**Kick-off: folding crop-spraying drone**

A contractor who sprays small, wet rice fields wants a battery drone that reaches plots his tractors cannot. He runs the fleet himself, pays for every crash, and repairs in a shed beside the field. We plan 400 a year.

What he needs:

- A 10 litre tank, emptied in one flight at about 1 litre a minute over a 4 m swath, flying 2 m above the crop.
- Supply at 44.4 V from two of the packs he already owns and charges: 22.2 V, 16 Ah, 195 × 77 × 67 mm, 1.95 kg each. One pair must last a full tank.
- At most 25 kg at take-off, the limit of his operating licence.
- Folded for the van, with propellers and packs on: no more than 750 × 750 mm on the floor and 600 mm high.
- One person changes a damaged arm in 15 minutes with hand tools.
- It survives a landing at three times its take-off weight, shared by the whole undercarriage.
- It works in spray mist, dust and light rain, and is hosed down every evening. Electronics stay dry, and nothing in the spray path may corrode.

Cost: he will pay about EUR 9,500 without packs, so we need an ex-works cost near EUR 4,500.

We are a small machining and sheet-metal shop that buys in its moulded parts. We have no composite lay-up. Any mould or die must pay for itself within two years of production.

Please come back with a layout, the main load cases and a mass budget. If a target cannot be held, say by how much.

**Design reasoning**

**What 25 kg leaves for the machine**

Ten litres of spray weigh about 10 kg, so 15 kg remain. I budget 14.4 kg dry with packs, to keep 0.6 kg in hand. The parts with their wiring add up to about 16.4 kg, 3.9 kg of it packs, so I size everything for 26.4 kg: 259 N, or 65 N a rotor in hover. Which of the other parts can lose the 2 kg over budget has to be worked out.

Three load cases follow:

- Peak thrust: 150 N a rotor on full packs, an estimate.
- Hard landing: 3 × 259 / 4 = 194 N a leg.
- Propeller pull: a 0.07 kg blade with its centre 0.15 m out, at 4,500 rpm, pulls about 2.3 kN.

**Four large rotors or six small ones**

The motors stand on a 1,300 mm circle. Four neighbours are then 919 mm apart, and 762 mm propellers leave 157 mm between tips. Six motors on that circle are 650 mm apart; with the same gap their propellers shrink to 493 mm. Total disc area falls to 63 %, which costs about 26 % more hover power, and two more outer arms add about 3 kg. Six could survive a stopped motor and four cannot. With mass already over budget, I take four. The flight controller therefore holds it inside a fence within the empty plot; how far it drifts as it falls, and so how far the fence must lie from the plot's edge, has to be worked out. If that is more than 2 m, half the swath, a strip along the edge stays unsprayed.

Ideal hover power is 65 N × 7.7 m/s = 500 W a rotor. I allow 17 A at 44.4 V, or 755 W. With pump and electronics the machine draws 70 A, so 16 Ah lasts 13.7 minutes. Ten minutes of spraying uses 73 %.

**Direct-drive motors**

Hover needs about 2 N m at 3,000 rpm. A 100 rpm/V outrunner gives 0.095 N m/A: 2.5 N m at 26 A continuously and 5 N m at 53 A in bursts. A gearbox could make the motor smaller, but would add a wearing part. Peak thrust is estimated at 115 N at 44.4 V, 1.8 times the hover load. We buy stator and magnet ring and turn the base, bell and shaft ourselves.

Two 6901 bearings carry the shaft. A 60 N spring under the lower one pushes the same way as thrust, so the upper bearing stays loaded.

**Arms that fold beside the hub**

Each arm folds 135° at 315 mm from the centre, and its blades fold back along it. The packed machine measures about 640 × 615 mm over blades and guards, and 495 mm to the satellite receiver. A clip on each inner arm holds a guard post of the next one.

The joint sees 150 N × 335 mm = 50 N m. If the hinge knuckle took that over its 9.8 mm height, it would see more than 5 kN. So a threaded sleeve, 47 mm across, goes over the split. It screws onto one half, seats on a cone of the other and draws the butt faces together. About six turns free it, and then it slides back.

The tubes are 35 × 1.5 mm 6061-T6. At the M5 hole in the hub seat, even with no help from the seat's mouth, 150 N × 550 mm = 82 N m on 1,020 mm³ gives 81 MPa nominal, against a yield of about 240 MPa. The hole's edge sees two to three times that, so its fatigue life has to be worked out from the load changes in flight. Bought carbon tube would save some 0.34 kg (306 cm³ at 1.1 g/cm³ less). That does not close the mass gap, and the cost aim decides for aluminium, which we saw and drill here.

**Tank, packs and legs in one stack**

The tank hangs from four lugs on the legs, and the packs lie in a bay in its top, under the hub. Side by side with a 2 mm pad they are 156 mm wide in a 164 mm bay, with 198 mm between stops for their 195 mm. They slide in from the tail. Packs on top of the hub would raise the centre of mass and put their plugs in the rain.

The legs are 20 × 1 mm tube, leaning out 20°. The skid stands 106 mm outboard of the socket's mouth: 194 N × 106 mm = 20.6 N m on 270 mm³ is 76 MPa. This ignores the bracing by the tank.

**Getting liquid to the crop**

A bought diaphragm pump under the tank feeds four 110° flat-fan nozzles, one under each rotor, where the downwash carries the spray down. One litre a minute is 0.25 litres a nozzle. A size 01 tip passes 0.39 at 0.3 MPa, so it needs about 0.12 MPa; the pump reaches 0.35 MPa.

The fans lie at 45° to the flight path. From 2 m up, each reaches 2 m sideways from a nozzle 0.46 m off centre, about 5 m in all, if it opens to the full 110°. Such a tip does so at 0.3 MPa and is narrower at 0.12 MPa, so overlap for 4 m isn't shown; the width must be worked out with the tip's angle at that pressure.

**Processes for 400 a year**

- *Motor pods:* the two halves share one die, so 3,200 castings a year share its cost. A380, 1.8 mm walls and 2.5° draft; only the drilling differs.
- *Hub shells:* vacuum-formed ASA. Injection moulds of this size would not pay back in two years.
- *Tank:* rotomoulded HDPE with a 2.6 mm wall. Threads do not come out well that way, so both necks are turned and spin-welded on.
- *Blades:* injection-moulded PA6-GF30, one mould for each hand.
- *Frame plates and guards:* laser-cut 7075. The platform, battery tray and pump plate are routed phenolic laminate.
- *Hinges, lock sleeves, leg sockets, motor bases and bells:* turned from bar or tube, then milled.

**Keeping water out and cables whole**

Rubber seals close the shell round each arm, foam closes its floor and canopy, and a membrane lets it breathe. Motor cables run inside the arms, through funnelled throats in the hinge, with no bolt across their path there. Hoses run outside, where a leak shows. The motors stay open for cooling; drain holes empty the pocket in each base. Each arm has a 40 A fuse, and a 125 A fuse lies between the packs.

**Building it and mending it**

The bottom plate takes sockets, brackets, shell, seals and arm seats, then the power board, flight controller and top plate. Legs and skids follow, then complete arms, the tank with its pump, hoses, propellers, packs and canopy.

To change an arm, unplug the packs, take out six canopy screws and three arm screws, pull two plugs and one hose, and draw the arm out with its cable. The first arm also carries the satellite receiver and its taped cable. Inside a pod the phase leads are soldered and potted, so a failed controller means a bench repair.

**Check against the brief**

- 10 litres in one flight: missed by 2 litres as long as the fill stop is needed. The tank's own volume is to be tested. The sections add up to a little over 10 litres at the brim, so it needs filling with water.
- 1 litre a minute over 4 m: to be tested, since downwash and the low pressure change the pattern.
- Supply and packs: met; two in series give 44.4 V, and they fit the bay.
- One tank on one pair: to be tested; 73 % used by calculation in steady hover.
- 25 kg at take-off: missed. It is 26.4 kg full, 1.4 kg too much; with 8 litres it is 24.4 kg, and weighing must confirm the 0.6 kg in hand. Until the dry machine is down to 14.4 kg, we supply a filling hose with a metered fill stop at 8 litres, as that level lies below the filler's spout. It counts from an empty tank, so what is left must be drained first. Will the contractor fly the other 2 litres separately?
- Folded size: met, at about 640 × 615 × 495 mm against 750 × 750 × 600 mm.
- Arm change in 15 minutes: to be tested.
- Landing at three times weight: to be tested by dropping; the legs calculate at 76 MPa, against the same yield as the arms, but the bottom plate round their sockets is still to be calculated.
- Mist, rain and hosing: to be tested.
- No corrosion in the spray path: missed; the other parts are to be tested. The rod holders and drop rods are anodised aluminium, which some sprays may attack. Both must be acetal, like the nozzle bodies, but thicker: at today's size I estimate that a 30 g nozzle on 2.4 N/mm would swing at 45 Hz, which the rotors pass through as the tank empties. Two blades a turn also beat at 79 to 100 Hz in hover, so the thicker sizes have to be worked out. Their threads are to be tested for strength and for the sealant's grip, and the rods for swing at every rotor speed.
- Moulds and dies paid back in two years: not shown; the price of each tool has to be set against what it saves on 800 machines.
- Cost: not costed; the parts and our hours must be priced against the EUR 4,500 before release. The shared pod die, formed shells, sawn aluminium tube and laser-cut plates serve it.

Weak spots: the mass, no flight after a motor stops, and the blade eyes. They are 8.5 mm thick. I estimate 42 MPa at the eye's bore in glass-filled nylon, which needs a spin test before anyone stands near it. Twice the pull makes 84 MPa; with 6.5 mm it would make 110 MPa, about all this nylon bears when wet.

The model that follows doesn't have the acetal rods and holders or the filling hose with its stop yet; I let them follow before the first sale. The blade eyes' spin test, the arm tubes' fatigue life, the fence's distance and the pricing hold up its release, and no machine leaves without its fill stop.

design.py (build123d, millimetres) builds the pieces and their assembly, and ends with product, the parts list, where each made piece names the folder of its shop programs. Its other words: bodies: what moves as one, the first standing still; joins: how the copies of a body hold; joints: a tree, each at 0 in the pose drawn; stops: copies that meet at the end of a range; order: each copy with the way it comes from, and how far; show: about six seconds of the product at work; bends: pressed aside as the other moves; carries: the load of its use; yearly: how many are made in a year; spec: the ratings, loads, sizes and flows of such a product; drives: what moves each axis; tools: tool points with their payload; balances: it walks, flies, swims or balances; harnesses: wires and cables with their ends, holds and runs, cut to length. Part 1 of 4:

FILE: design.py
"""Folding four-rotor crop sprayer with a 10 litre tank."""
from functools import cache
from math import cos, radians, sin, sqrt, tan

from build123d import *


# Layout. The arms lie along x and y; the body's own frame (x forward, y left) is turned 45 degrees from them.
HEADING = 45
ARM_Z = 410
ROTOR_R = 650
ARM_ANGLES = (0, 90, 180, 270)
PROP_ANGLES = (69, 95, 26, -20)

# Hub shell: an oblong with its corners cut square to the arms
HUB_LONG, HUB_WIDE, HUB_CORNER = 168, 137, 163
SHELL_WALL = 2
SHELL_ROWS = ((359, 16), (370, 6.7), (439, 3.1))  # height, and inset from the hub's outline
SHELL_DRAFT = 3
SHELL_WINDOW, WINDOW_ROUND = (123, 104, 131), 12
FLOOR_SEAL, FLOOR_SEAL_ROUND, FLOOR_SEAL_THICK = (140, 117, 143), 6, 1.5  # foam between plate and shell, squeezed to 1
RECESS_X, RECESS_WIDE, RECESS_Z = -143, 64, 378
CANOPY_ROWS = ((436, 0), (445, 0.5), (445, 10), (459, 56))  # skirt, then crown
SPINE = (150, 44, 3)  # raised panel on the crown
SEAL_EDGES, SEAL_THICK, SEAL_SQUEEZE = ((2.8, 11), (15.5, 5)), 6, 2  # edges are inset and corner radius
ARM_HOLE, TAIL_HOLE, TAIL_Z = 40, 14, 408
USB_HOLE, USB_DROP = 10, 17  # capped data socket under the tail light
GPS_HOLE_SIDE, GPS_HOLE_Z = 46, 420
SHELL_GROMMET, PLATE_GROMMET, AERIAL_GROMMET = (14, 3), (16, 7), (8, 1.5)  # hole, and a bore that closes on its cable

# Hub frame
PLATE, TOP_PLATE = 3.04, 1.52
FLOOR_Z, TOP_Z = 358, 430.5  # the faces of the two plates that the arm seats lie between
BOTTOM_Z, DECK_Z = FLOOR_Z - PLATE, TOP_Z + TOP_PLATE
TOP_INSET, TOP_OPENING = 26, 132  # the board passes the opening, and a key reaches its terminals
AERIAL_SLOT_X = -126
HOSE_TEE_X, TEE_SCREW_Y, TEE_SCREW_PITCH = 10, 112, 18
TEE_SCREWS = [(HOSE_TEE_X + k * TEE_SCREW_PITCH / 2, side * TEE_SCREW_Y) for side in (-1, 1) for k in (-1, 1)]
END_SCREWS = [(x, y) for x in (133, -133) for y in (-60, 60)]
SHELL_SCREWS = TEE_SCREWS + END_SCREWS
CANOPY_POSTS = ((0, -75), (0, 75), (94, -38), (94, 38), (-94, -38), (-94, 38))
CANOPY_POST = 25
SEAT_R, SEAT_LONG, SEAT_WIDE, SEAT_WALL, SEAT_WEB = 73, 55, 42, 3, 9
SEAT_BOLT_X, SEAT_SCREW_X, SEAT_SCREW_Y = 27.5, (7, 48), -16.5
SEAT_FLANGE_Z, SEAT_SLIT, SEAT_PINCH_Y, SEAT_EAR_Z = 10, 3.2, 23, -1  # two screws draw the ear up to the flange, and the seat grips the tube
SEAT_EYES, SEAT_EYE_D = ((12, -28.5), (43, -28.5)), 15  # lighten the web
MAIN_GROMMETS = ((-94, -32), (-94, 32))
SIDE_GROMMETS = ((-38, -88), (-38, 88))
HUB_VENT, HUB_VENT_D = (6, -88), 8  # shut by a membrane
# sealed M12 and M8 sockets to IEC 61076-2: place, coupling thread, its depth, thread in the plate, length of the plug
TANK_PLUGS = {"Pump": ((6, 92), 12, 9, 14, 40), "Meter": ((-16, 92), 8, 7, 8, 30)}

# Electrics
BOARD_BOX, BOARD_CUT, BOARD_THICK, BOARD_SPACER = (-66, 62, 54), 16, 2, 8  # tail, nose, half width
BOARD_POSTS = ((22, 14), (22, -14), (-22, 14), (-22, -14))
TERMINALS, TERMINAL_WIDE, TERMINAL_HIGH = ((-55, -19), (-55, 19)), 13, 9
TERMINAL_PINS, TERMINAL_PIN_D, TERMINAL_HOLE = [(x, y) for x in (-5, 5) for y in (-5, 5)], 1.5, 6.4
XT60_R, XT30_Y = 46, 45
PLATFORM, PLATFORM_POST = (76, 46, 2), 30
CONTROLLER, PAD_THICK = (68, 42, 18), 3
PORTS = {"motor 1": (2, 22, -15, 0), "motor 2": (2, 22, 15, 0), "motor 3": (2, -22, 15, 0), "motor 4": (2, -22, -15, 0),  # JST GH: pins, x, y, angle
         "pump": (2, 6, 15, 0), "flow": (3, -6, 15, 0), "supply": (5, 27, 0, 90), "satellite": (6, 14, 0, 90), "light": (5, -14, 0, 90),
         "radio": (5, -27, 0, 90), "radar": (4, 0, -15, 0)}
POWER_MODULE, RECEIVER, DECK_UNIT_X, DECK_LEADS = (34, 50, 13), (26, 44, 11), 92, 6
PLUG_X, PLUG_Y, PLUG_Z, PLUG_PITCH, PLUG_SCREWS, PLUG_BODY = -134, 26, 335, 16, 41, (32, 16)
PLUG_BRACKET_SCREWS = ((PLUG_X + 17, -14), (PLUG_X + 17, 14))
FUSE_HOLDER, FUSE_X, FUSE_EAR, FUSE_SCREW_Y = (22, 56, 18), -52, 2.5, 33
VOLTS, ARM_AMPS, PUMP_AMPS, MODULE_AMPS = 44.4, 17, 1.5, 0.5  # in hover with a full tank
SHEET, BEND_R, SLIT = 1.52, 2, 2.4

# Arms
TUBE_D, TUBE_WALL = 35, 1.5
TUBE_BORE, TONGUE_BORE = 35.1, 35.2  # the slit seat clamps the drawn tube; the tongue leaves it a glue line
INNER_TUBE, OUTER_TUBE = 180, 305
BUNG_D, BUNG_THICK, BUNG_HOLE, BUNG_Y, BUNG_SLIT = 34, 10, 8, 8, 3  # one at each end of the arm grips its cable and shuts the tube
FOLD_R, FOLD_ANGLE = 315, 135
PIVOT_Y, PIN_D, PIN_LONG = -14.5, 4, 22  # an m6 dowel in the fork's H7 bore
KNUCKLE_R, KNUCKLE_BLEND, KNUCKLE_RELIEF, FORK_GAP, TONGUE_WIDE = 4.5, 3.3, 7.5, 10, 9.8
THROAT_D, THROAT_Y, THROAT_LONG, FUNNEL = 23, 1.5, 14, 118  # a drill's point leads the cable into each throat
BARREL_D, FORK_D, FORK_BORE, SPIGOT_D, SPIGOT_LONG = 40, 37, 29, 32.2, 40
SPIGOT_SEAT = (32.4, SPIGOT_LONG + 1)  # bored in the inner tube, with a glue line
FORK_LONG = FOLD_R - SEAT_R - INNER_TUBE
GROOVE_D, GROOVE_Z, GROOVE_WIDE = 38.8, 17, 2.6  # for an O-ring 38 x 2
# The sleeve is a union nut: it screws onto the tongue and seats on a cone of the fork, which draws the two butt faces together.
CONE_Z = (-20, -17.5)
LOCK_D, LOCK_PITCH, LOCK_THREAD, LOCK_RELIEF, LOCK_TRAVEL = 42, 1.5, (6.5, 16), 2.5, 43.5
TONGUE_D, TONGUE_LONG = 38, 44
FORK_RIVET_Z, TONGUE_RIVET_Z, RIVET_D, RIVET_HOLE = -93, 33, 4, 4.1  # two blind rivets clock and back up each bonded tube
SLEEVE_D, SLEEVE_ENDS, SLEEVE_GUIDE, SLEEVE_CORE, SLEEVE_MOUTH = 47, (-26, 21), FORK_D + 0.2, 40.4, 42.2
FLUTES, FLUTE_D, FLUTE_DEEP, FLUTE_LONG = 16, 12.7, 0.9, 36
CLIP_WIDE, CLIP_WALL, CLIP_MOUTH, CLIP_ANGLE = 14, 1.6, 3.8, 39  # holds the next arm with about 30 N when that is folded
CLIP_REACH, CLIP_LEAD, CLIP_FLARE = 5, 3.5, 25  # a jaw's length behind the post, and its lead-in
CLIP_PINCH, CLIP_SADDLE = 0.3, 1.2  # the jaws press on the seated post; the saddle on the tube keeps the clip from turning
CLIP_ROOT = 0.8  # rounds the stem into the foot

# Motor pods; heights from the arm plane
POD_D, POD_HIGH, POD_WALL, POD_GAP, POD_DRAFT = 84, 20.5, 1.8, 0.6, 2.5
COLLAR_X, COLLAR_D, SADDLES = -52, 40, (-30, -18)  # the saddles lie inside
CLAMP_SCREWS = [(x, y) for x in SADDLES for y in (-23, 23)]
PEG_X, PEG_D, PEG_TIP, PEG_HOLE = -24, 5, 15.5, 5.1  # a peg of each half stands in the tube: it sets the rotor upright and keeps the pod on
POD_BUNG_X = -38
GUARD_SCREWS = ((6, -36), (6, 36))
MOTOR_SCREWS = ((7, 21), (7, -21), (-7, 21), (-7, -21))
VENT_R, VENT_D, VENT_ANGLE, POD_EYE = 34, 10, 108, 20  # the vent passes the leads
GUARD_R, GUARD_RAIL, GUARD_THICK, GUARD_POST, GUARD_POST_D, GUARD_ANGLES = 60, 9, 1.9, 65, 5, (-62, -20, 20, 62)
LAMP_X, LAMP = -41, (14, 20, 5)
ESC_X, POD_GATE = 13, 16  # the controller's face and the pad where the gate is trimmed

# Motors: 81 x 20 stator, 36 slots, 40 magnets, two 6901 bearings
STATOR_D, STATOR_BORE, STATOR_Z, STATOR_HIGH, SLOTS, MAGNETS = 81, 54, 27, 20, 36, 40
BEARING = (12, 24, 6)
PRELOAD_SPRING = (23.8, 20, 1.5)  # lies on the motor mount and pushes the lower bearing's sliding outer ring up, as the thrust does
BEARING_Z = (POD_HIGH + PRELOAD_SPRING[2], 36.7)
SHAFT_END_Z = BEARING_Z[0] + 0.3  # the shaft ends short of the lower bearing's face, so that its screw clamps the inner rings
BASE_FLANGE_Z, BASE_FLOOR_Z, BASE_TOP_Z, BASE_POCKET = 23, 29, 45, (29, 50)
NOTCH_R, NOTCH_WIDE, NOTCH_DEEP, NOTCH_ANGLES = 37, 16, 3, (-12, 48, 168, 228, 288)  # notches that let air in under the coils
DRAIN_R, DRAIN_D, DRAIN_NOTCH_R, DRAIN_ANGLES = 22, 5, 27, (NOTCH_ANGLES[0], NOTCH_ANGLES[2])  # the base's pocket drains into two longer notches
RING_D, RING_BORE, RING_Z = 88.5, 85.5, (24, 50)
BELL_Z, BELL_WEB = 54, 2.5
BELL_WINDOWS, WINDOW_RADII, SPOKE = 6, (17, 36), 7
SHAFT_FLANGE, SHAFT_PILOT = (27, 4), 10
PROP_SCREWS = ((7, 7), (7, -7), (-7, 7), (-7, -7))
END_WASHER = (15, 5.3, SHEET)
BEARING_GAP = BEARING_Z[1] - BEARING_Z[0] - BEARING[2]
SHAFT_SPACER = (BEARING[0] + 2.5, BEARING[0] + 0.1, BEARING_GAP)

# Propellers, 762 x 279
BLADE_PIVOT, ROOT_D, ROOT_THICK = 34, 34, 8.5
HUB_PLATE, HUB_FLOOR, HUB_GAP, HUB_BLOCK, HUB_COVER = (94, 26), 7, ROOT_THICK + 1.7, 33.6, 2.28
PIVOT_D, PIVOT_SEAT, JOURNAL_D, BUSH_BORE = 8, 1.2, 12, 4.2  # a shouldered bush in hub and plate carries each blade's pull of 2.3 kN
GATE_FLAT = 0.4 - ROOT_D / 2
# radius, chord, thickness, angle, rise, leading edge ahead of the pivot line
BLADE_ROWS = ((34, 33.4, 6.1, 0, 0, 16.7), (43, 33.5, 6.1, 0, 0, 16.7), (52, 33, 5.9, 0, 0, 16.5), (65, 33.5, 5.4, 5, 0, 16),
              (82, 41, 4.8, 14, 0, 17), (104, 54, 4.5, 19, 0.5, 20), (132, 62, 4.4, 18.5, 1, 22), (170, 59, 4.2, 14.5, 2, 21),
              (220, 52, 3.8, 11.5, 4, 19), (270, 44, 3.3, 9.5, 6, 16), (320, 35, 2.7, 8, 9, 12), (358, 26, 2.1, 7, 11, 8),
              (381, 14, 1.5, 6.5, 12.5, 1))

# Drop rods; heights from the arm plane
HOLDER_HEAD, HOLDER_D, HOLDER_END_Z, INLET_Z = 30, 17, -107, -86
ROD_D, ROD_BORE, ROD_LONG, ROD_THREAD = 12, 8, 117, 12
PIPE_D, PIPE_WALL, PIPE_RUN, PIPE_ANGLE, PIPE_BEND = 6, 1.5, (10.5, 22), 42, 15
PASSAGE_D, HOLDER_WASHER, HOLDER_BOLT_HOLE = 5, 3, 6.6
NOZZLE_Z = -200

# Landing gear
GEAR_X, LEG_SPACING, LEG_LEAN = -10, 124, 20
SKID_Y, SKID_Z, SKID_LONG = 245, 19, 490
LEG_D, LEG_WALL, LEG_LONG = 20, 1, 329.5  # the leg stands on the skid inside the tee
SOCKET_D, SOCKET_LONG, SOCKET_FLOOR, SOCKET_BOLT, SOCKET_HOLLOW = 25, 48, 18, 29, 16
SOCKET_HEAD, SOCKET_FLATS, SOCKET_NECK, SOCKET_EAR, SOCKET_STEP = 48, 28, 11, 5, 12.8  # the head is turned, then milled to two ears
SOCKET_SCREWS, LEG_LEDGE = [(x, y) for x in (-17, 17) for y in (-9, 9)], (52, 138)  # driven from below into a ledge of the plate
TEE_D, TEE_LONG, TEE_HIGH, TEE_EARS, TEE_EAR_THICK, TEE_GAP = 26, 36, 38, ((-17, 28), (17, 28)), 4.4, 0.8
TEE_SEAT = 12.4  # flat under the middle screw
FOAM_D, FOAM_BORE, FOAM_LONG = 38, 18.5, 165
BOOM_LONG, BOOM_THICK, BOOM_Z, BOOM_SCREW_X = 62, 8, -46, -19.5

# Tank; rows are height, tail, nose, half width, and what the corners take off the half width
TANK_ROWS = ((110, -100, 114, 60, 20), (176, -192, 172, 152, 84), (270, -192, 172, 152, 84))
TANK_SLANT, TANK_ROUND, TANK_EDGE, TANK_WALL = 1.1, 14, 4, 2.6
SHOULDER_X, SHOULDER_SLOPE = -112, 17
BAY_Z, BAY_NOSE, BAY_HALF = 240, 92, 82  # battery bay
SPOUT_X, SPOUT_WIDE, SPOUT_Z = 205, 100, (236, 277)
FILLER_D, FILLER_TOP, FILLER_BORE, FILLER_PITCH = 76, 293, 62, 3
SUMP_X, SUMP_Z, OUTLET_D, OUTLET_Z, OUTLET_BORE, OUTLET_PITCH = 70, 94, 34, 79, 22, 2
LUG_Z, LUG_LONG, LUG_NOSE, LUG_EAR, LUG_SCREW, LUG_SLIT = 236, 30, 36, 21, 16, 3.2
LEDGE_Z, TANK_BOLT_Y, BUSH_D = 199, 135, 10
STOP_X, TRAY_SCREW_Y = (-134, 78), 45
TRAY_SCREWS = [(x, side * TRAY_SCREW_Y) for x in STOP_X for side in (-1, 1)]
TRAY_HOLE = 7  # takes up the scatter of the tank's shrinkage; the stops cover these holes and clamp the tray on the inserts' flanges
PUMP_SCREWS = ((-56, -31), (-56, 31), (-6, -31), (-6, 31))
INSERT_D, INSERT_DEEP, INSERT_FLANGE = 8, 7, 2.5
NECK_SPIGOT, GASKET, GASKET_SQUEEZE = 2, 2, 0.3
GASKET_GRIP = 0.4  # the filler's gasket is this much larger than the relief behind the cap's thread, and stays in the cap
PACK, PACK_PAD, PACK_X, STRAP_X = (195, 77, 67), (180, 55, 2), sum(STOP_X) / 2, (-82, 26)
PACK_Y = (PACK[1] + PACK_PAD[2]) / 2
TRAY_BOX, TRAY_THICK, TRAY_PITCH = (-141, 85, PACK_Y + PACK[1] / 2), 2, 27
STRAP_WIDE, STRAP_THICK, STRAP_SLOT, STRAP_SLOT_Y = 25, 1.5, 7, 70  # the straps stay in slots of the tray
PACK_STOP, STOP_SINK = (14, 110, 9), (9, 5)  # the packs lie between two bars, in which the tray's screws are sunk
GRIP_STRIP = (12, 128, 2)

# Spray circuit
PUMP_PLATE_THICK, PUMP_Z, PUMP_PORT_X = 2, 79, -84
METER_X, METER_Y, METER_SCREWS, METER_EAR_Y, METER_EAR = -26, 56, 18, 19, 3
OUTLET_ELBOW_ANGLE = 125
HOSE_TEE_Y, HOSE_TEE_Z, HOSE_TEE_EYE = 145, 353, 10

# Satellite mast
MAST_R, MAST_D, MAST_Z, MAST_CLAMP_WIDE, MAST_SCREW_Y = 175, 6, (29, 62), 12, 24
PUCK_D, PUCK_Z, PUCK_HIGH = 45, 70, 15


# ---------------------------------------------------------------- frames and sketches

BODY = Rot(0, 0, HEADING)
FLIP = Rot(180, 0, 0)
OUTWARD = Rot(0, 90, 0)  # lays a piece's z along x
LEGS = [(GEAR_X + dx, side) for side in (-1, 1) for dx in (-LEG_SPACING / 2, LEG_SPACING / 2)]
UP = (Align.CENTER, Align.CENTER, Align.MIN)
DOWN = (Align.CENTER, Align.CENTER, Align.MAX)
CUT = Mode.SUBTRACT


def polar(radius, angle):
    return radius * cos(radians(angle)), radius * sin(radians(angle))


def leg_y(z):
    """How far a leg's axis stands from the middle at that height."""
    return SKID_Y - (z - SKID_Z) * tan(radians(LEG_LEAN))


def wall_inset(z):
    """Inset of the lower shell's side wall at that height."""
    (z0, a), (z1, b) = SHELL_ROWS[1:]
    return a + (b - a) * (z - z0) / (z1 - z0)


def socket_screws(x, side):
    """Where a leg's socket is screwed to the bottom plate."""
    return [(x + u, side * (leg_y(BOTTOM_Z) + v)) for u, v in SOCKET_SCREWS]


def outline(points, plane=Plane.XY, radius=0):
    """A closed run of straight lines, with rounded corners if a radius is given."""
    with BuildSketch(plane) as sketch:
        with BuildLine():
            Polyline(*points, close=True)
        make_face()
        if radius:
            fillet(sketch.vertices(), radius)
    return sketch.sketch


def turned(*points):
    """Half section (radius, z) of a piece that is round about z."""
    return outline(points, Plane.XZ)


def octagon_corners(long, wide, corner):
    reach = corner * sqrt(2)
    half = [(long, long - reach), (long, reach - long), (reach - wide, wide), (wide - reach, wide)]
    return half + [(-x, -y) for x, y in half]


def octagon(long, wide, corner, z=0, radius=0):
    return outline(octagon_corners(long, wide, corner), Plane.XY.offset(z), radius)


def hub_outline(z, inset, radius=0):
    return octagon(HUB_LONG - inset, HUB_WIDE - inset, HUB_CORNER - inset, z, radius)


def oblong_corners(x0, x1, y0, y1):
    return [(x0, y0), (x1, y0), (x1, y1), (x0, y1)]


def oblong(x0, x1, y0, y1, z=0, radius=0):
    return outline(oblong_corners(x0, x1, y0, y1), Plane.XY.offset(z), radius)


def faceted(levels, radius, inset=0, roof=None):
    """A body of flat facets through levels (z, corners anticlockwise) from the lowest up, all its edges rounded; inset gives its room."""
    rings = [[Vector(x, y, z) for x, y in corners] for z, corners in levels]
    creased = len(levels) > 2
    depth = radius if creased else inset
    with BuildPart() as part:
        extrude(oblong(-400, 400, -400, 400, levels[0][0] + depth), levels[-1][0] - levels[0][0] - 2 * depth)
        for low, high in zip(rings, rings[1:]):
            for a, b, c in zip(low, low[1:] + low[:1], high):
                split(bisect_by=Plane(a, z_dir=(b - a).cross(c - a)).offset(-depth), keep=Keep.BOTTOM)
        if roof:
            split(bisect_by=roof.offset(-depth), keep=Keep.BOTTOM)
        if creased:
            offset(amount=radius - inset)
        else:
            fillet(part.edges(), radius - inset)
    return part.part


def ring(outer, bore, high):
    with BuildPart() as part:
        Cylinder(outer / 2, high, align=UP)
        Hole(bore / 2)
    return part.part


def cross_drilled_tube(outer, wall, long, *holes):
    """Holes are diameter, height and angle."""
    with BuildPart() as part:
        add(ring(outer, outer - 2 * wall, long))
        for hole, z, angle in holes:
            with Locations(Pos(0, 0, z) * Rot(0, 0, angle) * OUTWARD):
                Cylinder(hole / 2, 2 * outer, mode=CUT)
    return part.part


# ---------------------------------------------------------------- hub

@cache
def shell_body(inset=0):
    """The lower shell as a solid, or its room; it runs on past the rim."""
    (floor, foot), (knee, waist), (rim, _) = SHELL_ROWS
    rows = ((floor, foot), (knee, waist), (rim + 22, wall_inset(rim + 22)))
    half = RECESS_WIDE / 2
    with BuildPart() as part:
        add(faceted([(z, octagon_corners(HUB_LONG - k, HUB_WIDE - k, HUB_CORNER - k)) for z, k in rows], 10, inset))
        add(faceted([(z, oblong_corners(-200, RECESS_X + k, -half - k, half + k)) for z, k in ((RECESS_Z - 40, 4), (RECESS_Z, 0))], 4, -inset), mode=CUT)
        fillet(part.edges(Select.NEW), 3.5 - inset)
    return part.part


def on_wall(angle, reach, z, side=0):
    """A place on the outside of the lower shell, z pointing out of the wall."""
    return Rot(0, 0, angle) * Pos(reach - wall_inset(z), side, z) * Rot(0, 90 + SHELL_DRAFT, 0)


ARM_PORTS = [on_wall(a - HEADING, HUB_CORNER, ARM_Z) for a in ARM_ANGLES]
TAIL_PORT = on_wall(180, HUB_LONG, TAIL_Z)
USB_PORT = TAIL_PORT * Pos(USB_DROP)
GPS_PORT = on_wall(-HEADING, HUB_CORNER, GPS_HOLE_Z, GPS_HOLE_SIDE)
WALL_HOLES = [*((at, ARM_HOLE) for at in ARM_PORTS), (TAIL_PORT, TAIL_HOLE), (USB_PORT, USB_HOLE), (GPS_PORT, SHELL_GROMMET[0])]


def make_lower_shell():
    floor, rim = SHELL_ROWS[0][0], SHELL_ROWS[-1][0]
    with BuildPart() as part:
        add(shell_body())
        add(shell_body(SHELL_WALL), mode=CUT)
        split(bisect_by=Plane.XY.offset(rim), keep=Keep.BOTTOM)
        extrude(octagon(*SHELL_WINDOW, floor, WINDOW_ROUND), 5, both=True, mode=CUT)
        with Locations(*[(x, y, floor) for x, y in SHELL_SCREWS]):
            Cylinder(1.7, 8, mode=CUT)
        for at, d in WALL_HOLES:
            with Locations(at):
                Cylinder(d / 2, 8, mode=CUT)
    return part.part


@cache
def canopy_body(inset=0):
    """The canopy as a solid, or its room; it runs on past the skirt's edge."""
    (edge, a), (shoulder, b), (_, c), (top, d) = CANOPY_ROWS
    long, wide, high = SPINE
    with BuildPart() as part:
        loft([hub_outline(2 * edge - shoulder, 2 * a - b + inset, 14 - inset), hub_outline(shoulder - inset, b + inset, 13 - inset)], ruled=True)
        fillet(part.edges().group_by(Axis.Z)[-1], 4.5 - inset)
        loft([hub_outline(shoulder - inset, c, 10), hub_outline(top - inset, d, 10)], ruled=True)
        loft([oblong(-long / 2 + k, long / 2 - k, -wide / 2 + k, wide / 2 - k, z - inset, 14 - k) for z, k in ((top, 0), (top + high, 8))], ruled=True)
    return part.part


def make_canopy():
    with BuildPart() as part:
        add(canopy_body())
        add(canopy_body(SHELL_WALL), mode=CUT)
        split(bisect_by=Plane.XY.offset(CANOPY_ROWS[0][0]), keep=Keep.TOP)
        with Locations(*[(x, y, CANOPY_ROWS[-1][0]) for x, y in CANOPY_POSTS]):
            Hole(1.7, 5)
    return part.part


def make_canopy_seal():
    with BuildPart() as part:
        extrude(hub_outline(0, *SEAL_EDGES[0]), SEAL_THICK)
        extrude(hub_outline(0, *SEAL_EDGES[1]), SEAL_THICK, mode=CUT)
    return part.part


def make_floor_seal():
    with BuildPart() as part:
        with BuildSketch():
            add(octagon(*FLOOR_SEAL, radius=FLOOR_SEAL_ROUND))
            add(octagon(*SHELL_WINDOW, radius=WINDOW_ROUND), mode=CUT)
            with Locations(*SHELL_SCREWS):
                Circle(1.6, mode=CUT)
        extrude(amount=FLOOR_SEAL_THICK)
    return part.part


def on_seats(spots):
    """Places on the plates for spots that are given on one arm seat."""
    return [Rot(0, 0, a - HEADING) * Pos(SEAT_R + x, y) for a in ARM_ANGLES for x, y in spots]


SEAT_TOP_SCREWS = [(x, SEAT_SCREW_Y) for x in SEAT_SCREW_X]
SEAT_PINCH_SCREWS = [(x, SEAT_PINCH_Y) for x in SEAT_SCREW_X]
SEAT_FOOT_SCREWS = [(x, 0) for x in SEAT_SCREW_X]
FUSE_SCREWS = [(FUSE_X, side * FUSE_SCREW_Y) for side in (-1, 1)]
PLATE_THREADS = [(spot, 4, 0.7) for leg in LEGS for spot in socket_screws(*leg)] + [(spot, stub, 1) for spot, _, _, stub, _ in TANK_PLUGS.values()]


def make_bottom_plate():
    ledge, reach = LEG_LEDGE
    with BuildPart() as part:
        with BuildSketch() as plan:
            add(hub_outline(0, SHELL_ROWS[0][1] + 2))
            add(oblong(-HUB_LONG, RECESS_X + 2, -RECESS_WIDE / 2 - 3, RECESS_WIDE / 2 + 3), mode=CUT)
            with Locations((GEAR_X, 0)), GridLocations(LEG_SPACING, 0, 2, 1):
                Rectangle(ledge, 2 * reach)
            fillet(plan.vertices(), 4)
            for spots, d in ((MAIN_GROMMETS, PLATE_GROMMET[0]), (SIDE_GROMMETS, AERIAL_GROMMET[0]), ([HUB_VENT], HUB_VENT_D)):
                with Locations(*spots):
                    Circle(d / 2, mode=CUT)
            with Locations(*SHELL_SCREWS, *PLUG_BRACKET_SCREWS, *FUSE_SCREWS, *BOARD_POSTS):
                Circle(1.7, mode=CUT)
            with Locations(*on_seats(SEAT_FOOT_SCREWS)):
                Circle(2.1, mode=CUT)
        extrude(amount=PLATE)
        for spot, d, _ in PLATE_THREADS:
            with Locations(spot):
                Hole(d / 2)
    return part.part


def make_top_plate():
    wide = HUB_WIDE - TOP_INSET
    with BuildPart() as part:
        with BuildSketch() as plan:
            add(hub_outline(0, TOP_INSET))
            for side in (-1, 1):
                add(outline([(-58, side * wide), (-38, side * (wide - 24)), (38, side * (wide - 24)), (58, side * wide)]), mode=CUT)
            fillet(plan.vertices(), 8)
            Circle(TOP_OPENING / 2, mode=CUT)
            with Locations((AERIAL_SLOT_X, 0)):
                SlotOverall(44, 14, rotation=90, mode=CUT)
            with Locations(*CANOPY_POSTS):
                Circle(1.7, mode=CUT)
            with Locations(*on_seats(SEAT_TOP_SCREWS + SEAT_PINCH_SCREWS)):
                Circle(2.1, mode=CUT)
            with Locations(*on_seats([(SEAT_BOLT_X, 0)])):
                Circle(2.75, mode=CUT)
        extrude(amount=TOP_PLATE)
    return part.part


SEAT_TOP, SEAT_FOOT = TOP_Z - ARM_Z, FLOOR_Z - ARM_Z
SEAT_EAR_Y = SEAT_PINCH_Y + 4


def seat_section(bore):
    with BuildSketch(Plane.YZ) as section:
        Circle(TUBE_D / 2 + SEAT_WALL)
        add(oblong(-SEAT_WIDE, SEAT_WIDE, SEAT_FLANGE_Z, SEAT_WIDE), mode=CUT)
        add(oblong(-SEAT_WIDE / 2, SEAT_EAR_Y, SEAT_FLANGE_Z, SEAT_TOP))
        add(oblong(0, SEAT_EAR_Y, SEAT_EAR_Z, SEAT_FLANGE_Z))
        add(oblong(-SEAT_WEB / 2, SEAT_WEB / 2, SEAT_FOOT, 0))
        add(oblong(-8, 8, SEAT_FOOT, SEAT_FOOT + 3))
        fillet(section.vertices().filter_by(lambda v: abs(v.Y) > 1), 0.8)
        Circle(bore / 2, mode=CUT)
    return section.sketch


def make_arm_seat():
    with BuildPart() as part:
        extrude(seat_section(TUBE_BORE), SEAT_LONG)
        with Locations(Pos(SEAT_LONG) * OUTWARD):
            Cone(TUBE_BORE / 2 - 0.5, TUBE_BORE / 2 + 0.5, 1, align=DOWN, mode=CUT)
        with Locations(*[(x, y, SEAT_TOP) for x, y in SEAT_TOP_SCREWS]):
            Cylinder(2, 8.4, align=DOWN, mode=CUT)
            Cylinder(1.65, 9.6, align=DOWN, mode=CUT)
        with Locations(*[(x, y, SEAT_FOOT) for x, y in SEAT_FOOT_SCREWS]):
            Cylinder(2, 11, align=UP, mode=CUT)
            Cylinder(1.65, 13, align=UP, mode=CUT)
        with Locations((SEAT_BOLT_X, 0, 0)):
            Cylinder(2.55, SEAT_TOP, align=UP, mode=CUT)
            Cylinder(2.5, 30, align=DOWN, mode=CUT)
            Cylinder(2.1, 33, align=DOWN, mode=CUT)
        extrude(oblong(0, SEAT_LONG, 0, SEAT_EAR_Y, SEAT_FLANGE_Z), -SEAT_SLIT, mode=CUT)
        with Locations(*[(x, y, SEAT_FLANGE_Z) for x, y in SEAT_PINCH_SCREWS]):
            Cylinder(2.15, SEAT_TOP, align=UP, mode=CUT)
            Cylinder(2, SEAT_TOP, align=DOWN, mode=CUT)
        with Locations(*[Pos(x, 0, z) * Rot(90, 0, 0) for x, z in SEAT_EYES]):
            Hole(SEAT_EYE_D / 2)
    return part.part


def make_arm_seal():
    """Snaps into the shell's wall; its lip bears on the arm tube."""
    hole, lip = ARM_HOLE / 2, TUBE_D / 2 - 0.8
    with BuildPart() as part:
        revolve(turned((lip, 2.5), (hole + 1.5, 2.5), (hole + 3, 1), (hole + 3, 0), (hole, 0), (hole, -SHELL_WALL), (hole + 1.2, -SHELL_WALL),
                       (hole + 1.2, -SHELL_WALL - 0.6), (hole - 0.3, -SHELL_WALL - 2), (hole - 1.6, -SHELL_WALL - 2), (hole - 1.6, 0), (lip, 1)), Axis.Z)
    return part.part


def make_platform():
    long, wide, thick = PLATFORM
    with BuildPart() as part:
        with BuildSketch():
            RectangleRounded(long, wide, 10)
            with Locations(*BOARD_POSTS):
                Circle(1.7, mode=CUT)
        extrude(amount=thick)
    return part.part


def board_outline():
    tail, nose, half = BOARD_BOX
    corners = [(nose, half - 2 * BOARD_CUT), (nose - 2 * BOARD_CUT, half), (tail + 2 * BOARD_CUT, half), (tail, half - 2 * BOARD_CUT + 4)]
    return corners + [(x, -y) for x, y in reversed(corners)]


def make_power_board():
    with BuildPart() as part:
        extrude(outline(board_outline()), BOARD_THICK)
        with Locations(*BOARD_POSTS):
            Hole(1.6)
        with Locations(*TERMINALS):
            Hole(TERMINAL_HOLE / 2)
            with Locations(*TERMINAL_PINS):
                Hole(TERMINAL_PIN_D / 2 + 0.1)
    return part.part


def angle_section(leg, drop):
    """A bent sheet: one leg runs along +x under z = 0, the other hangs down with its outside at x = 0."""
    with BuildSketch(Plane.XZ) as section:
        Polygon((0, 0), (0, -drop), (SHEET, -drop), (SHEET, -SHEET), (leg, -SHEET), (leg, 0), align=None)
        fillet(section.vertices().sort_by_distance((SHEET, -SHEET, 0))[0], BEND_R)
        fillet(section.vertices().sort_by_distance((0, 0, 0))[0], BEND_R + SHEET)
    return section.sketch


PLUG_BRACKET = (24, 32, 104)  # leg, drop, width
PLUG_WINDOW = [size + 0.6 for size in PLUG_BODY]
TEE_BRACKET = (34, 17, 32)
TEE_BRACKET_Y = HOSE_TEE_Y - 7


def make_plug_bracket():
    leg, drop, wide = PLUG_BRACKET
    with BuildPart() as part:
        extrude(angle_section(leg, drop), wide / 2, both=True)
        fillet(part.edges().filter_by(Axis.X).group_by(Axis.Z)[0] + part.edges().filter_by(Axis.Z).group_by(Axis.X)[-1], 3)
        with Locations(*[(x - PLUG_X, y) for x, y in PLUG_BRACKET_SCREWS]):
            Hole(1.7)
        with BuildSketch(Plane.YZ):
            with Locations(*[(side * PLUG_Y, PLUG_Z - BOTTOM_Z) for side in (-1, 1)]):
                RectangleRounded(*PLUG_WINDOW, 2)
                with GridLocations(PLUG_SCREWS, 0, 2, 1):
                    Circle(1.7)
        extrude(amount=SHEET, mode=CUT)
    return part.part


def make_tee_bracket():
    leg, drop, wide = TEE_BRACKET
    with BuildPart() as part:
        extrude(angle_section(leg, drop), wide / 2, both=True)
        fillet(part.edges().filter_by(Axis.X).group_by(Axis.Z)[0] + part.edges().filter_by(Axis.Z).group_by(Axis.X)[-1], 3)
        with Locations(*[(TEE_BRACKET_Y - TEE_SCREW_Y, k * TEE_SCREW_PITCH / 2) for k in (-1, 1)]):
            Hole(1.7)
        with BuildSketch(Plane.YZ):
            with Locations(*[(side * HOSE_TEE_EYE, HOSE_TEE_Z - HOSE_TEE_EYE - BOTTOM_Z) for side in (-1, 1)]):
                Circle(1.7)
        extrude(amount=SHEET, mode=CUT)
    return part.part


# ---------------------------------------------------------------- arms; z runs outward, x is the fold's axis

def make_inner_tube():
    with BuildPart() as part:
        add(cross_drilled_tube(TUBE_D, TUBE_WALL, INNER_TUBE, (5.1, SEAT_BOLT_X, 0), (RIVET_HOLE, FOLD_R + FORK_RIVET_Z - SEAT_R, 90)))
        with Locations((0, 0, INNER_TUBE)):
            Hole(SPIGOT_SEAT[0] / 2, SPIGOT_SEAT[1])
    return part.part


def make_cable_bung():
    """Slit, so that it goes onto a cable that has its plugs on; the tube's smaller bore squeezes the slit shut."""
    with BuildPart() as part:
        Cylinder(BUNG_D / 2, BUNG_THICK, align=UP)
        with Locations((0, BUNG_Y)):
            Hole(BUNG_HOLE / 2)
        extrude(oblong(-BUNG_SLIT / 2, BUNG_SLIT / 2, BUNG_Y, BUNG_D), BUNG_THICK, mode=CUT)
    return part.part


PEG_ALONG = ROTOR_R + PEG_X - FOLD_R - THROAT_LONG


def make_outer_tube():
    return cross_drilled_tube(TUBE_D, TUBE_WALL, OUTER_TUBE, (RIVET_HOLE, TONGUE_RIVET_Z - THROAT_LONG, 90), (PEG_HOLE, PEG_ALONG, 0))


def hinge_side(way, knuckle):
    """What a hinge half keeps, seen along its pin: butt face, bevel, and the knuckle or the room for the other's."""
    run = 20 * tan(radians(FOLD_ANGLE / 2))
    with BuildSketch(Plane.YZ) as side:
        add(outline([(40, 0), (PIVOT_Y, 0), (PIVOT_Y - 20, way * run), (PIVOT_Y - 20, way * 120), (40, way * 120)]))
        with Locations((PIVOT_Y, 0)):
            if knuckle:
                Circle(KNUCKLE_R)
            else:
                Circle(KNUCKLE_RELIEF, mode=CUT)
        if knuckle:
            fillet(side.vertices().sort_by_distance((PIVOT_Y, way, 0))[:2], KNUCKLE_BLEND)
    return side.sketch


def funnel_deep(d):
    return d / 2 / tan(radians(FUNNEL / 2))


def fork_profile():
    end, barrel, body, spigot = -FORK_LONG - SPIGOT_LONG, BARREL_D / 2, FORK_D / 2, SPIGOT_D / 2
    return [(spigot - 0.8, end), (spigot, end + 0.8), (spigot, -FORK_LONG), (body - 1, -FORK_LONG), (body, 1 - FORK_LONG), (body, CONE_Z[0]),
            (barrel, CONE_Z[1]), (barrel, KNUCKLE_R + 0.5)]


def make_hinge_fork():
    end = -FORK_LONG - SPIGOT_LONG
    with BuildPart() as part:
        revolve(turned(*fork_profile(), (0, KNUCKLE_R + 0.5), (0, funnel_deep(FORK_BORE) - THROAT_LONG), (FORK_BORE / 2, -THROAT_LONG),
                       (FORK_BORE / 2, end + 0.5), (FORK_BORE / 2 + 0.5, end)), Axis.Z)
        extrude(hinge_side(-1, True), BARREL_D, both=True, mode=Mode.INTERSECT)
        with Locations((0, THROAT_Y)):
            Cylinder(THROAT_D / 2, 3 * THROAT_LONG, mode=CUT)
        with Locations((0, PIVOT_Y, -KNUCKLE_RELIEF)):
            Box(FORK_GAP, 20, 20, align=UP, mode=CUT)
        with Locations(Pos(0, PIVOT_Y) * OUTWARD):
            Cylinder(PIN_D / 2, BARREL_D, mode=CUT)
        with Locations(Pos(0, 0, FORK_RIVET_Z) * Rot(90, 0, 0)):
            Cylinder(RIVET_HOLE / 2, BARREL_D, mode=CUT)
    return part.part


def tongue_profile():
    barrel, crest, socket, start = BARREL_D / 2, LOCK_D / 2, TONGUE_D / 2, LOCK_THREAD[0]
    return [(socket - 0.8, TONGUE_LONG), (socket, TONGUE_LONG - 0.8), (socket, SLEEVE_ENDS[1] + 2), (crest, SLEEVE_ENDS[1]), (crest, start + 1),
            (barrel, start), (barrel, -KNUCKLE_R - 0.5)]


def tongue_bore():
    seat = TONGUE_BORE / 2
    return [(seat + 0.4, TONGUE_LONG), (seat, TONGUE_LONG - 0.4), (seat, THROAT_LONG), (TUBE_D / 2 - TUBE_WALL, THROAT_LONG)]


def make_hinge_tongue():
    with BuildPart() as part:
        revolve(turned(*tongue_profile(), (0, -KNUCKLE_R - 0.5), (0, THROAT_LONG - funnel_deep(TUBE_D - 2 * TUBE_WALL)), *tongue_bore()[::-1]), Axis.Z)
        with Locations((0, 0, GROOVE_Z)):
            add(ring(SLEEVE_D, GROOVE_D, GROOVE_WIDE), mode=CUT)
        with BuildPart(mode=Mode.INTERSECT):
            extrude(hinge_side(1, False), BARREL_D, both=True)
            extrude(hinge_side(1, True), TONGUE_WIDE / 2, both=True)
        with Locations((0, THROAT_Y)):
            Cylinder(THROAT_D / 2, 3 * THROAT_LONG, mode=CUT)
        with Locations(Pos(0, PIVOT_Y) * OUTWARD):
            Cylinder(PIN_D / 2 + 0.05, BARREL_D, mode=CUT)
        with Locations(Pos(0, 0, TONGUE_RIVET_Z) * Rot(90, 0, 0)):
            Cylinder(RIVET_HOLE / 2, BARREL_D, mode=CUT)
    return part.part


def on_cone(d):
    """Radius and height at which the fork's cone has that diameter."""
    low, high = CONE_Z
    return d / 2, low + (high - low) * (d - FORK_D) / (BARREL_D - FORK_D)


def sleeve_bore():
    """From the mouth inward: the O-ring's seat, the thread's core, which passes both barrels, and the cone that bears on the fork."""
    (tail, nose), mouth, step = SLEEVE_ENDS, SLEEVE_MOUTH / 2, LOCK_THREAD[1]
    return [(mouth + 0.4, nose), (mouth, nose - 1), (mouth, step), (SLEEVE_CORE / 2, step), on_cone(SLEEVE_CORE), on_cone(SLEEVE_GUIDE), (SLEEVE_GUIDE / 2, tail)]


FLUTE_R = (SLEEVE_D + FLUTE_D) / 2 - FLUTE_DEEP


def make_lock_sleeve():
    (tail, nose), outer = SLEEVE_ENDS, SLEEVE_D / 2
    with BuildPart() as part:
        revolve(turned((outer - 1, tail), (outer, tail + 1), (outer, nose - 0.5), (outer - 0.5, nose), *sleeve_bore()), Axis.Z)
        with Locations((0, 0, LOCK_THREAD[0])):
            Cylinder(LOCK_D / 2, LOCK_THREAD[1] - LOCK_THREAD[0], align=UP, mode=CUT)
            Cylinder(SLEEVE_MOUTH / 2, LOCK_RELIEF, align=DOWN, mode=CUT)
        with Locations((0, 0, tail)):
            with PolarLocations(FLUTE_R, FLUTES):
                Cylinder(FLUTE_D / 2, FLUTE_LONG, align=UP, mode=CUT)
    return part.part


def folded_post():
    """Where the first guard post of the next arm comes to rest, seen from this arm's fork rivets."""
    fold = Rot(0, 0, ARM_ANGLES[1]) * Pos(FOLD_R, PIVOT_Y) * Rot(0, 0, -FOLD_ANGLE)
    return (Pos(-FOLD_R - FORK_RIVET_Z) * fold * Pos(ROTOR_R - FOLD_R, -PIVOT_Y) * Pos(*polar(GUARD_R, GUARD_ANGLES[0]))).position


def clip_jaws(stem):
    """Two springy jaws on a stem; the post's seat lies at the origin, and the mouth opens toward +x."""
    seat, mouth = (GUARD_POST_D - CLIP_PINCH) / 2, CLIP_MOUTH / 2
    lip, (run, flare) = sqrt(seat ** 2 - mouth ** 2), polar(CLIP_LEAD, CLIP_FLARE)
    with BuildSketch() as jaws:
        add(oblong(-stem, -CLIP_REACH, -CLIP_WALL / 2, CLIP_WALL / 2))
        for grow, mode in ((CLIP_WALL, Mode.ADD), (0, CUT)):
            half = [(-CLIP_REACH, mouth + grow), (lip, mouth + grow), (lip + run, mouth + grow + flare)]
            add(outline([(x, -y) for x, y in half] + half[::-1]), mode=mode)
            Circle(seat + grow, mode=mode)
            with Locations((-CLIP_REACH, 0)):
                Circle(mouth + grow, mode=mode)
    return jaws.sketch


def make_arm_clip():
    """x runs along the arm, y along the fork's rivets."""
    post, tube = folded_post(), TUBE_D / 2
    with BuildPart() as part:
        with BuildSketch() as plan:
            add(oblong(-6, post.X - 8, tube - CLIP_SADDLE, tube + CLIP_WALL))
            with Locations(Pos(post.X, post.Y) * Rot(0, 0, CLIP_ANGLE)):
                add(clip_jaws((post.Y - tube) / sin(radians(CLIP_ANGLE))))
            fillet(plan.vertices().group_by(Axis.Y)[1].sort_by(Axis.X)[1:3], CLIP_ROOT)
        extrude(amount=CLIP_WIDE / 2)
        draft(part.faces().filter_by(Plane.XY, reverse=True), Plane.XY, 0.5)
        mirror(about=Plane.XY)
        Cylinder(tube, TUBE_D, rotation=(0, 90, 0), mode=CUT)
        Cylinder(RIVET_HOLE / 2 + 0.05, tube + CLIP_WALL, rotation=(-90, 0, 0), align=UP, mode=CUT)
    return part.part


# ---------------------------------------------------------------- motor pods; the origin lies on the rotor's axis in the arm plane

VENT = polar(VENT_R, VENT_ANGLE)


def pod_cone(inset):
    foot, top = POD_GAP / 2, POD_HIGH - inset
    radius = POD_D / 2 - inset
    with BuildPart() as part:
        revolve(turned((0, foot), (radius, foot), (radius - (top - foot) * tan(radians(POD_DRAFT)), top), (0, top)), Axis.Z)
        if not inset:
            fillet(part.edges().filter_by(GeomType.CIRCLE).sort_by(Axis.Z)[-1], 1)
    return part.part


@cache
def pod_casting():
    """Half a pod: its collar and two saddles grip the tube."""
    foot, floor = POD_GAP / 2, POD_HIGH - POD_WALL
    with BuildPart() as room:
        add(pod_cone(POD_WALL))
        for x in SADDLES:
            extrude(outline([(x - 1.2, foot), (x + 1.2, foot), (x + 1.8, floor), (x - 1.8, floor)], Plane.XZ), POD_D, both=True, mode=CUT)
        with Locations(*[Pos(x, y, foot) * Rot(0, 0, 90) for x, y in CLAMP_SCREWS], *[(k * x, k * y, foot) for x, y in GUARD_SCREWS for k in (1, 1.08)]):
            Cone(4.4, 5, floor - foot, align=UP, mode=CUT)
        fillet(room.faces().filter_by(Plane.XY).group_by(Axis.Z)[-1].edges(), 0.7)
    with BuildPart() as part:
        with Locations(Pos(COLLAR_X) * OUTWARD):
            Cylinder(COLLAR_D / 2, 20, align=UP)
        extrude(outline([(COLLAR_X, foot), (0, foot), (0, POD_HIGH), (COLLAR_X + 0.7, POD_HIGH)], Plane.XZ), COLLAR_D, both=True, mode=Mode.INTERSECT)
        add(pod_cone(0))
        with Locations((POD_D / 2 - 1, 0, foot)):
            Box(2, POD_GATE, 2, align=UP)
        add(room.part, mode=CUT)
        with Locations(Pos(SADDLES[1] + 5) * OUTWARD):
            Cylinder(TUBE_D / 2, 50, align=DOWN, mode=CUT)
        with Locations((PEG_X, 0, PEG_TIP)):
            Cone(PEG_D / 2 - 0.06, PEG_D / 2 + 0.04, floor - PEG_TIP, align=UP)
        for spot, d in (((0, 0), POD_EYE), (VENT, VENT_D - 0.5)):
            with Locations((*spot, floor)):
                Cone(d / 2 + 0.15, d / 2, POD_WALL, align=UP, mode=CUT)
    return part.part


def make_motor_mount():
    with BuildPart() as part:
        add(pod_casting())
        with Locations(*CLAMP_SCREWS):
            Cylinder(2, 11.5, align=UP, mode=CUT)
            Cylinder(1.65, 13.5, align=UP, mode=CUT)
        with Locations(*[(x, y, POD_HIGH) for x, y in MOTOR_SCREWS]):
            Hole(2.1, 4)
    return part.part


def make_pod_cover():
    with BuildPart() as part:
        add(pod_casting())
        with Locations(*CLAMP_SCREWS):
            Hole(2.25)
        with Locations(*[(x, y, POD_HIGH) for x, y in GUARD_SCREWS]):
            Hole(2, 10)
            Hole(1.65, 12)
    return part.part


GUARD_SPOTS = [polar(GUARD_R, a) for a in GUARD_ANGLES]


def guard_arc():
    with BuildSketch() as arc:
        with BuildLine(mode=Mode.PRIVATE) as line:
            CenterArc((0, 0), GUARD_R, GUARD_ANGLES[0], GUARD_ANGLES[-1] - GUARD_ANGLES[0])
        SlotArc(line.wire(), GUARD_RAIL)
    return arc.sketch


def make_guard_plate():
    with BuildPart() as part:
        with BuildSketch() as plan:
            Circle(GUARD_R + GUARD_RAIL / 2)
            add(outline([(0, 0), *(polar(2 * GUARD_R, a) for a in (GUARD_ANGLES[0] - 6, 0, GUARD_ANGLES[-1] + 6))]), mode=Mode.INTERSECT)
            Circle(POD_D / 2 + 1.5)
            add(oblong(-POD_D, -5, -POD_D, POD_D), mode=CUT)
            add(oblong(LAMP_X - LAMP[0] / 2 - 3, 0, -HOLDER_HEAD / 2, HOLDER_HEAD / 2))
            fillet(plan.vertices().filter_by(lambda v: abs(v.Y) > 1), 3.5)
            with Locations(*GUARD_SPOTS):
                Circle(1.7, mode=CUT)
            with Locations(*GUARD_SCREWS):
                Circle(2.25, mode=CUT)
            Circle(HOLDER_BOLT_HOLE / 2, mode=CUT)
            with PolarLocations(GUARD_R - 9, 3, -41, 123):  # air slots
                SlotOverall(24, 10, rotation=90, mode=CUT)
        extrude(amount=GUARD_THICK)
    return part.part


def make_guard_rail():
    with BuildPart() as part:
        extrude(guard_arc(), GUARD_THICK, dir=(0, 0, 1))
        with Locations(*GUARD_SPOTS):
            Hole(1.7)
    return part.part


DRAINS = [polar(DRAIN_R, angle) for angle in DRAIN_ANGLES]
NOTCHES = [(DRAIN_NOTCH_R if angle in DRAIN_ANGLES else NOTCH_R, angle) for angle in NOTCH_ANGLES]


def base_outside():
    seat, rim = STATOR_BORE / 2 - 0.02, POD_D / 2 - 0.5
    return [(seat - 0.5, BASE_TOP_Z), (seat, BASE_TOP_Z - 0.5), (seat, STATOR_Z), (seat + 1.5, STATOR_Z), (seat + 1.5, BASE_FLANGE_Z),
            (rim, BASE_FLANGE_Z), (rim, POD_HIGH)]


def base_bore():
    """Two 6901 bearings: the lower one slides in an H7 bore, the upper one is pressed into an M7 seat against the lip."""
    slide, seat, upper, lip = (BEARING[1] + 0.02) / 2, (BEARING[1] - 0.01) / 2, BEARING_Z[1], BEARING_Z[1] + BEARING[2]
    return [(slide + 0.4, POD_HIGH), (slide, POD_HIGH + 0.4), (slide, upper - 0.5), (seat, upper), (seat, lip), (seat - 1.5, lip), (seat - 1.5, BASE_TOP_Z)]


def make_motor_base():
    with BuildPart() as part:
        revolve(turned(*base_outside(), *base_bore()), Axis.Z)
        with Locations((0, 0, BASE_FLOOR_Z)):
            add(ring(BASE_POCKET[1], BASE_POCKET[0], STATOR_HIGH), mode=CUT)
        with Locations(VENT):
            Hole(VENT_D / 2)
        with Locations(*DRAINS):
            Hole(DRAIN_D / 2)
        with BuildSketch():
            for radius, angle in NOTCHES:
                SlotCenterPoint(polar(POD_D / 2, angle), polar(radius, angle), NOTCH_WIDE)
        extrude(amount=POD_HIGH + NOTCH_DEEP, mode=CUT)
        with Locations(*[(x, y, POD_HIGH) for x, y in MOTOR_SCREWS]):
            Cylinder(2, BASE_FLOOR_Z - POD_HIGH, align=UP, mode=CUT)
    return part.part


def make_shaft_spacer():
    with BuildPart() as part:
        add(ring(*SHAFT_SPACER))
        chamfer(part.edges().filter_by(GeomType.CIRCLE).group_by(Axis.Z)[-1].sort_by(SortBy.RADIUS)[0], 0.3)
    return part.part

def shaft_profile():
    seat, pilot, flange = (BEARING[0] - 0.01) / 2, SHAFT_PILOT / 2 + 0.01, SHAFT_FLANGE[0] / 2  # g5: it slides through two 6901 bearings
    shoulder, web = BEARING_Z[1] + BEARING[2], BELL_Z - BELL_WEB
    return [(seat - 0.5, SHAFT_END_Z), (seat, SHAFT_END_Z + 0.5), (seat, shoulder), (seat + 1.5, shoulder), (seat + 1.5, web - SHAFT_FLANGE[1]),
            (flange, web - SHAFT_FLANGE[1]), (flange, web), (pilot, web), (pilot, BELL_Z + 3.5), (pilot - 0.5, BELL_Z + 4)]


def make_motor_shaft():
    with BuildPart() as part:
        revolve(turned((0, SHAFT_END_Z), *shaft_profile(), (0, BELL_Z + 4)), Axis.Z)
        with Locations((0, 0, SHAFT_END_Z)):
            Cylinder(2.5, 11, align=UP, mode=CUT)
            Cylinder(2.1, 14, align=UP, mode=CUT)
        with Locations(*[(x, y, BELL_Z) for x, y in PROP_SCREWS]):
            Hole(1.5, 10)
    return part.part


def make_end_washer():
    return ring(*END_WASHER)


def bell_windows():
    with BuildSketch() as windows:
        Circle(WINDOW_RADII[1])
        Circle(WINDOW_RADII[0], mode=CUT)
        with PolarLocations(WINDOW_RADII[1] / 2, BELL_WINDOWS):
            Rectangle(WINDOW_RADII[1] + 2, SPOKE, mode=CUT)
        fillet(windows.vertices(), 3.5)
    return windows.sketch


BELL_SPIGOT, BELL_SKIRT_Z, BELL_ROOM = RING_BORE - 0.06, 47.5, 82


def make_motor_bell():
    rim, spigot, room, web = RING_D / 2, BELL_SPIGOT / 2, BELL_ROOM / 2, BELL_Z - BELL_WEB
    with BuildPart() as part:
        revolve(turned((SHAFT_PILOT / 2, BELL_Z), (rim - 2, BELL_Z), (rim, BELL_Z - 2), (rim, RING_Z[1]), (spigot, RING_Z[1]), (spigot, BELL_SKIRT_Z + 0.4),
                       (spigot - 0.4, BELL_SKIRT_Z), (room, BELL_SKIRT_Z), (room, web), (SHAFT_PILOT / 2, web)), Axis.Z)
        extrude(bell_windows(), BELL_Z, mode=CUT)
        with Locations(*[(x, y, BELL_Z) for x, y in PROP_SCREWS]):
            Hole(1.6)
    return part.part


def make_propeller_hub():
    with BuildPart() as part:
        with BuildSketch():
            SlotOverall(*HUB_PLATE)
        extrude(amount=HUB_FLOOR)
        Box(HUB_BLOCK, HUB_PLATE[1], HUB_FLOOR + HUB_GAP, align=UP)
        Hole(SHAFT_PILOT / 2 + 0.05)
        with Locations(*PROP_SCREWS):
            Hole(1.6)
        with Locations(*[(side * BLADE_PIVOT, 0, HUB_FLOOR) for side in (-1, 1)]):
            CounterBoreHole(2, PIVOT_D / 2, PIVOT_SEAT)
    return part.part


def bush_profile():
    """The journal stands between hub and plate; a spigot goes into each."""
    spigot, journal, shoulder = PIVOT_D / 2 - 0.02, JOURNAL_D / 2, PIVOT_SEAT + HUB_GAP
    foot, top = 0.1, shoulder + HUB_COVER - 0.1
    return [(spigot - 0.2, foot), (spigot, foot + 0.2), (spigot, PIVOT_SEAT), (journal, PIVOT_SEAT), (journal, shoulder), (spigot, shoulder),
            (spigot, top - 0.2), (spigot - 0.2, top)]


def make_blade_bush():
    profile = bush_profile()
    with BuildPart() as part:
        revolve(turned((0, profile[0][1]), *profile, (0, profile[-1][1])), Axis.Z)
        Hole(BUSH_BORE / 2)
    return part.part


def make_propeller_plate():
    with BuildPart() as part:
        with BuildSketch():
            SlotOverall(*HUB_PLATE)
            Circle(4, mode=CUT)
            with Locations(*PROP_SCREWS):
                Circle(1.7, mode=CUT)
            with GridLocations(2 * BLADE_PIVOT, 0, 2, 1):
                Circle(PIVOT_D / 2, mode=CUT)
        extrude(amount=HUB_COVER)
    return part.part


def blade_point(row, share, side=0):
    """A point of a blade section at that share of the chord: on its back (1), its camber line (0) or its face (-1)."""
    radius, chord, thick, angle, rise, lead = row
    foil = min(1, max(0, (radius - 52) / 50))  # the flat shank runs into an aerofoil
    y = lead - share * chord * cos(radians(angle))
    z = rise + y * tan(radians(angle)) + foil * 0.16 * chord * share * (1 - share)
    land = 2.6 - 1.7 * foil
    swell = (1 - foil) * (1 - abs(2 * share - 1) ** 4) + foil * sin(radians(180 * share ** 0.65))
    return Vector(radius - BLADE_PIVOT, y, z + side * (land + (thick - land) * swell) / 2)


CHORD_SHARES = (0, 0.06, 0.18, 0.35, 0.55, 0.75, 0.9, 1)


@cache
def make_blade_ccw():
    sections = []
    for row in BLADE_ROWS:
        back, face = ([blade_point(row, s, side) for s in CHORD_SHARES] for side in (1, -1))
        sections.append(Face(Wire([Edge.make_spline(back, parameters=list(CHORD_SHARES)), Edge.make_line(back[-1], face[-1]),
                                   Edge.make_spline(face, parameters=list(CHORD_SHARES)), Edge.make_line(face[0], back[0])])))
    root, half = ROOT_D / 2, ROOT_THICK / 2
    with BuildPart() as part:
        loft(sections)
        revolve(turned((0, -half), (root - 0.6, -half), (root, -1.4), (root, 1.4), (root - 0.6, half), (0, half)), Axis.Z)
        split(bisect_by=Plane.YZ.offset(GATE_FLAT), keep=Keep.TOP)
        Cylinder(JOURNAL_D / 2 + 0.1, 2 * ROOT_THICK, mode=CUT)
    return part.part


def make_blade_cw():
    with BuildPart() as part:
        add(make_blade_ccw())
        mirror(about=Plane.XZ, mode=Mode.REPLACE)
    return part.part


# ---------------------------------------------------------------- drop rods

HOLDER_TOP_Z = -POD_HIGH - GUARD_THICK


def holder_profile():
    head, body = HOLDER_HEAD / 2, HOLDER_D / 2
    return [(body - 1, HOLDER_END_Z), (body, HOLDER_END_Z + 6), (body, HOLDER_TOP_Z - 20), (head, HOLDER_TOP_Z - 8), (head, HOLDER_TOP_Z)]


def make_rod_holder():
    with BuildPart() as part:
        revolve(turned((0, HOLDER_END_Z), *holder_profile(), (0, HOLDER_TOP_Z)), Axis.Z)
        with Locations((0, 0, HOLDER_TOP_Z)):
            Cylinder(3, 12, align=DOWN, mode=CUT)
            Cylinder(2.5, 18, align=DOWN, mode=CUT)
        with Locations((0, 0, HOLDER_END_Z)):
            Cylinder(ROD_D / 2, ROD_THREAD + 2, align=UP, mode=CUT)
            Cylinder(ROD_D / 2 - 0.5, ROD_THREAD + 4, align=UP, mode=CUT)
            Cylinder(PASSAGE_D / 2, INLET_Z - HOLDER_END_Z + 5, align=UP, mode=CUT)
        with Locations(Pos(0, 0, INLET_Z) * OUTWARD):
            Cylinder(PIPE_D / 2, HOLDER_D, align=DOWN, mode=CUT)
    return part.part


def holder_washer_profile():
    spigot, end = POD_EYE / 2 - 0.15, 0.1 - POD_WALL
    return [(spigot - 0.3, end), (spigot, end + 0.3), (spigot, 0), (HOLDER_HEAD / 2, 0), (HOLDER_HEAD / 2, HOLDER_WASHER)]


def make_holder_washer():
    """Lies on the pod cover's floor, centred in its eye."""
    with BuildPart() as part:
        profile = holder_washer_profile()
        revolve(turned((0, profile[0][1]), *profile, (0, HOLDER_WASHER)), Axis.Z)
        Hole(HOLDER_BOLT_HOLE / 2)
    return part.part


def make_drop_rod():
    with BuildPart() as part:
        add(ring(ROD_D, ROD_BORE, ROD_LONG))
        chamfer(part.edges().filter_by(GeomType.CIRCLE).group_by(SortBy.RADIUS)[-1], 0.6)
    return part.part


def pipe_end():
    """The free end of the inlet pipe, z along it."""
    run, rise = polar(PIPE_RUN[1], PIPE_ANGLE)
    sag, reach = polar(PIPE_BEND, PIPE_ANGLE)
    return Pos(-PIPE_RUN[0] - reach - run, 0, PIPE_BEND - sag + rise) * Rot(0, PIPE_ANGLE - 90, 0)


def make_inlet_pipe():
    with BuildPart() as part:
        with BuildLine(Plane.XZ) as path:
            first = Line((0, 0), (-PIPE_RUN[0], 0))
            bend = JernArc(first @ 1, first % 1, PIPE_BEND, -PIPE_ANGLE)
            Line(bend @ 1, bend @ 1 + (bend % 1) * PIPE_RUN[1])
        with BuildSketch(Plane.YZ):
            Circle(PIPE_D / 2)
            Circle(PIPE_D / 2 - PIPE_WALL, mode=CUT)
        sweep(path=path.wire())
    return part.part


# ---------------------------------------------------------------- landing gear; z runs up the leg, y outward

LEVEL = Rot(-LEG_LEAN, 0, 0)  # the floor's attitude, seen from a leg


def socket_profile():
    head, boss = SOCKET_HEAD / 2, SOCKET_D / 2
    return [(boss - 0.6, -SOCKET_LONG), (boss, -SOCKET_LONG + 0.6), (boss, -SOCKET_NECK), (head, -SOCKET_NECK), (head, 6)]
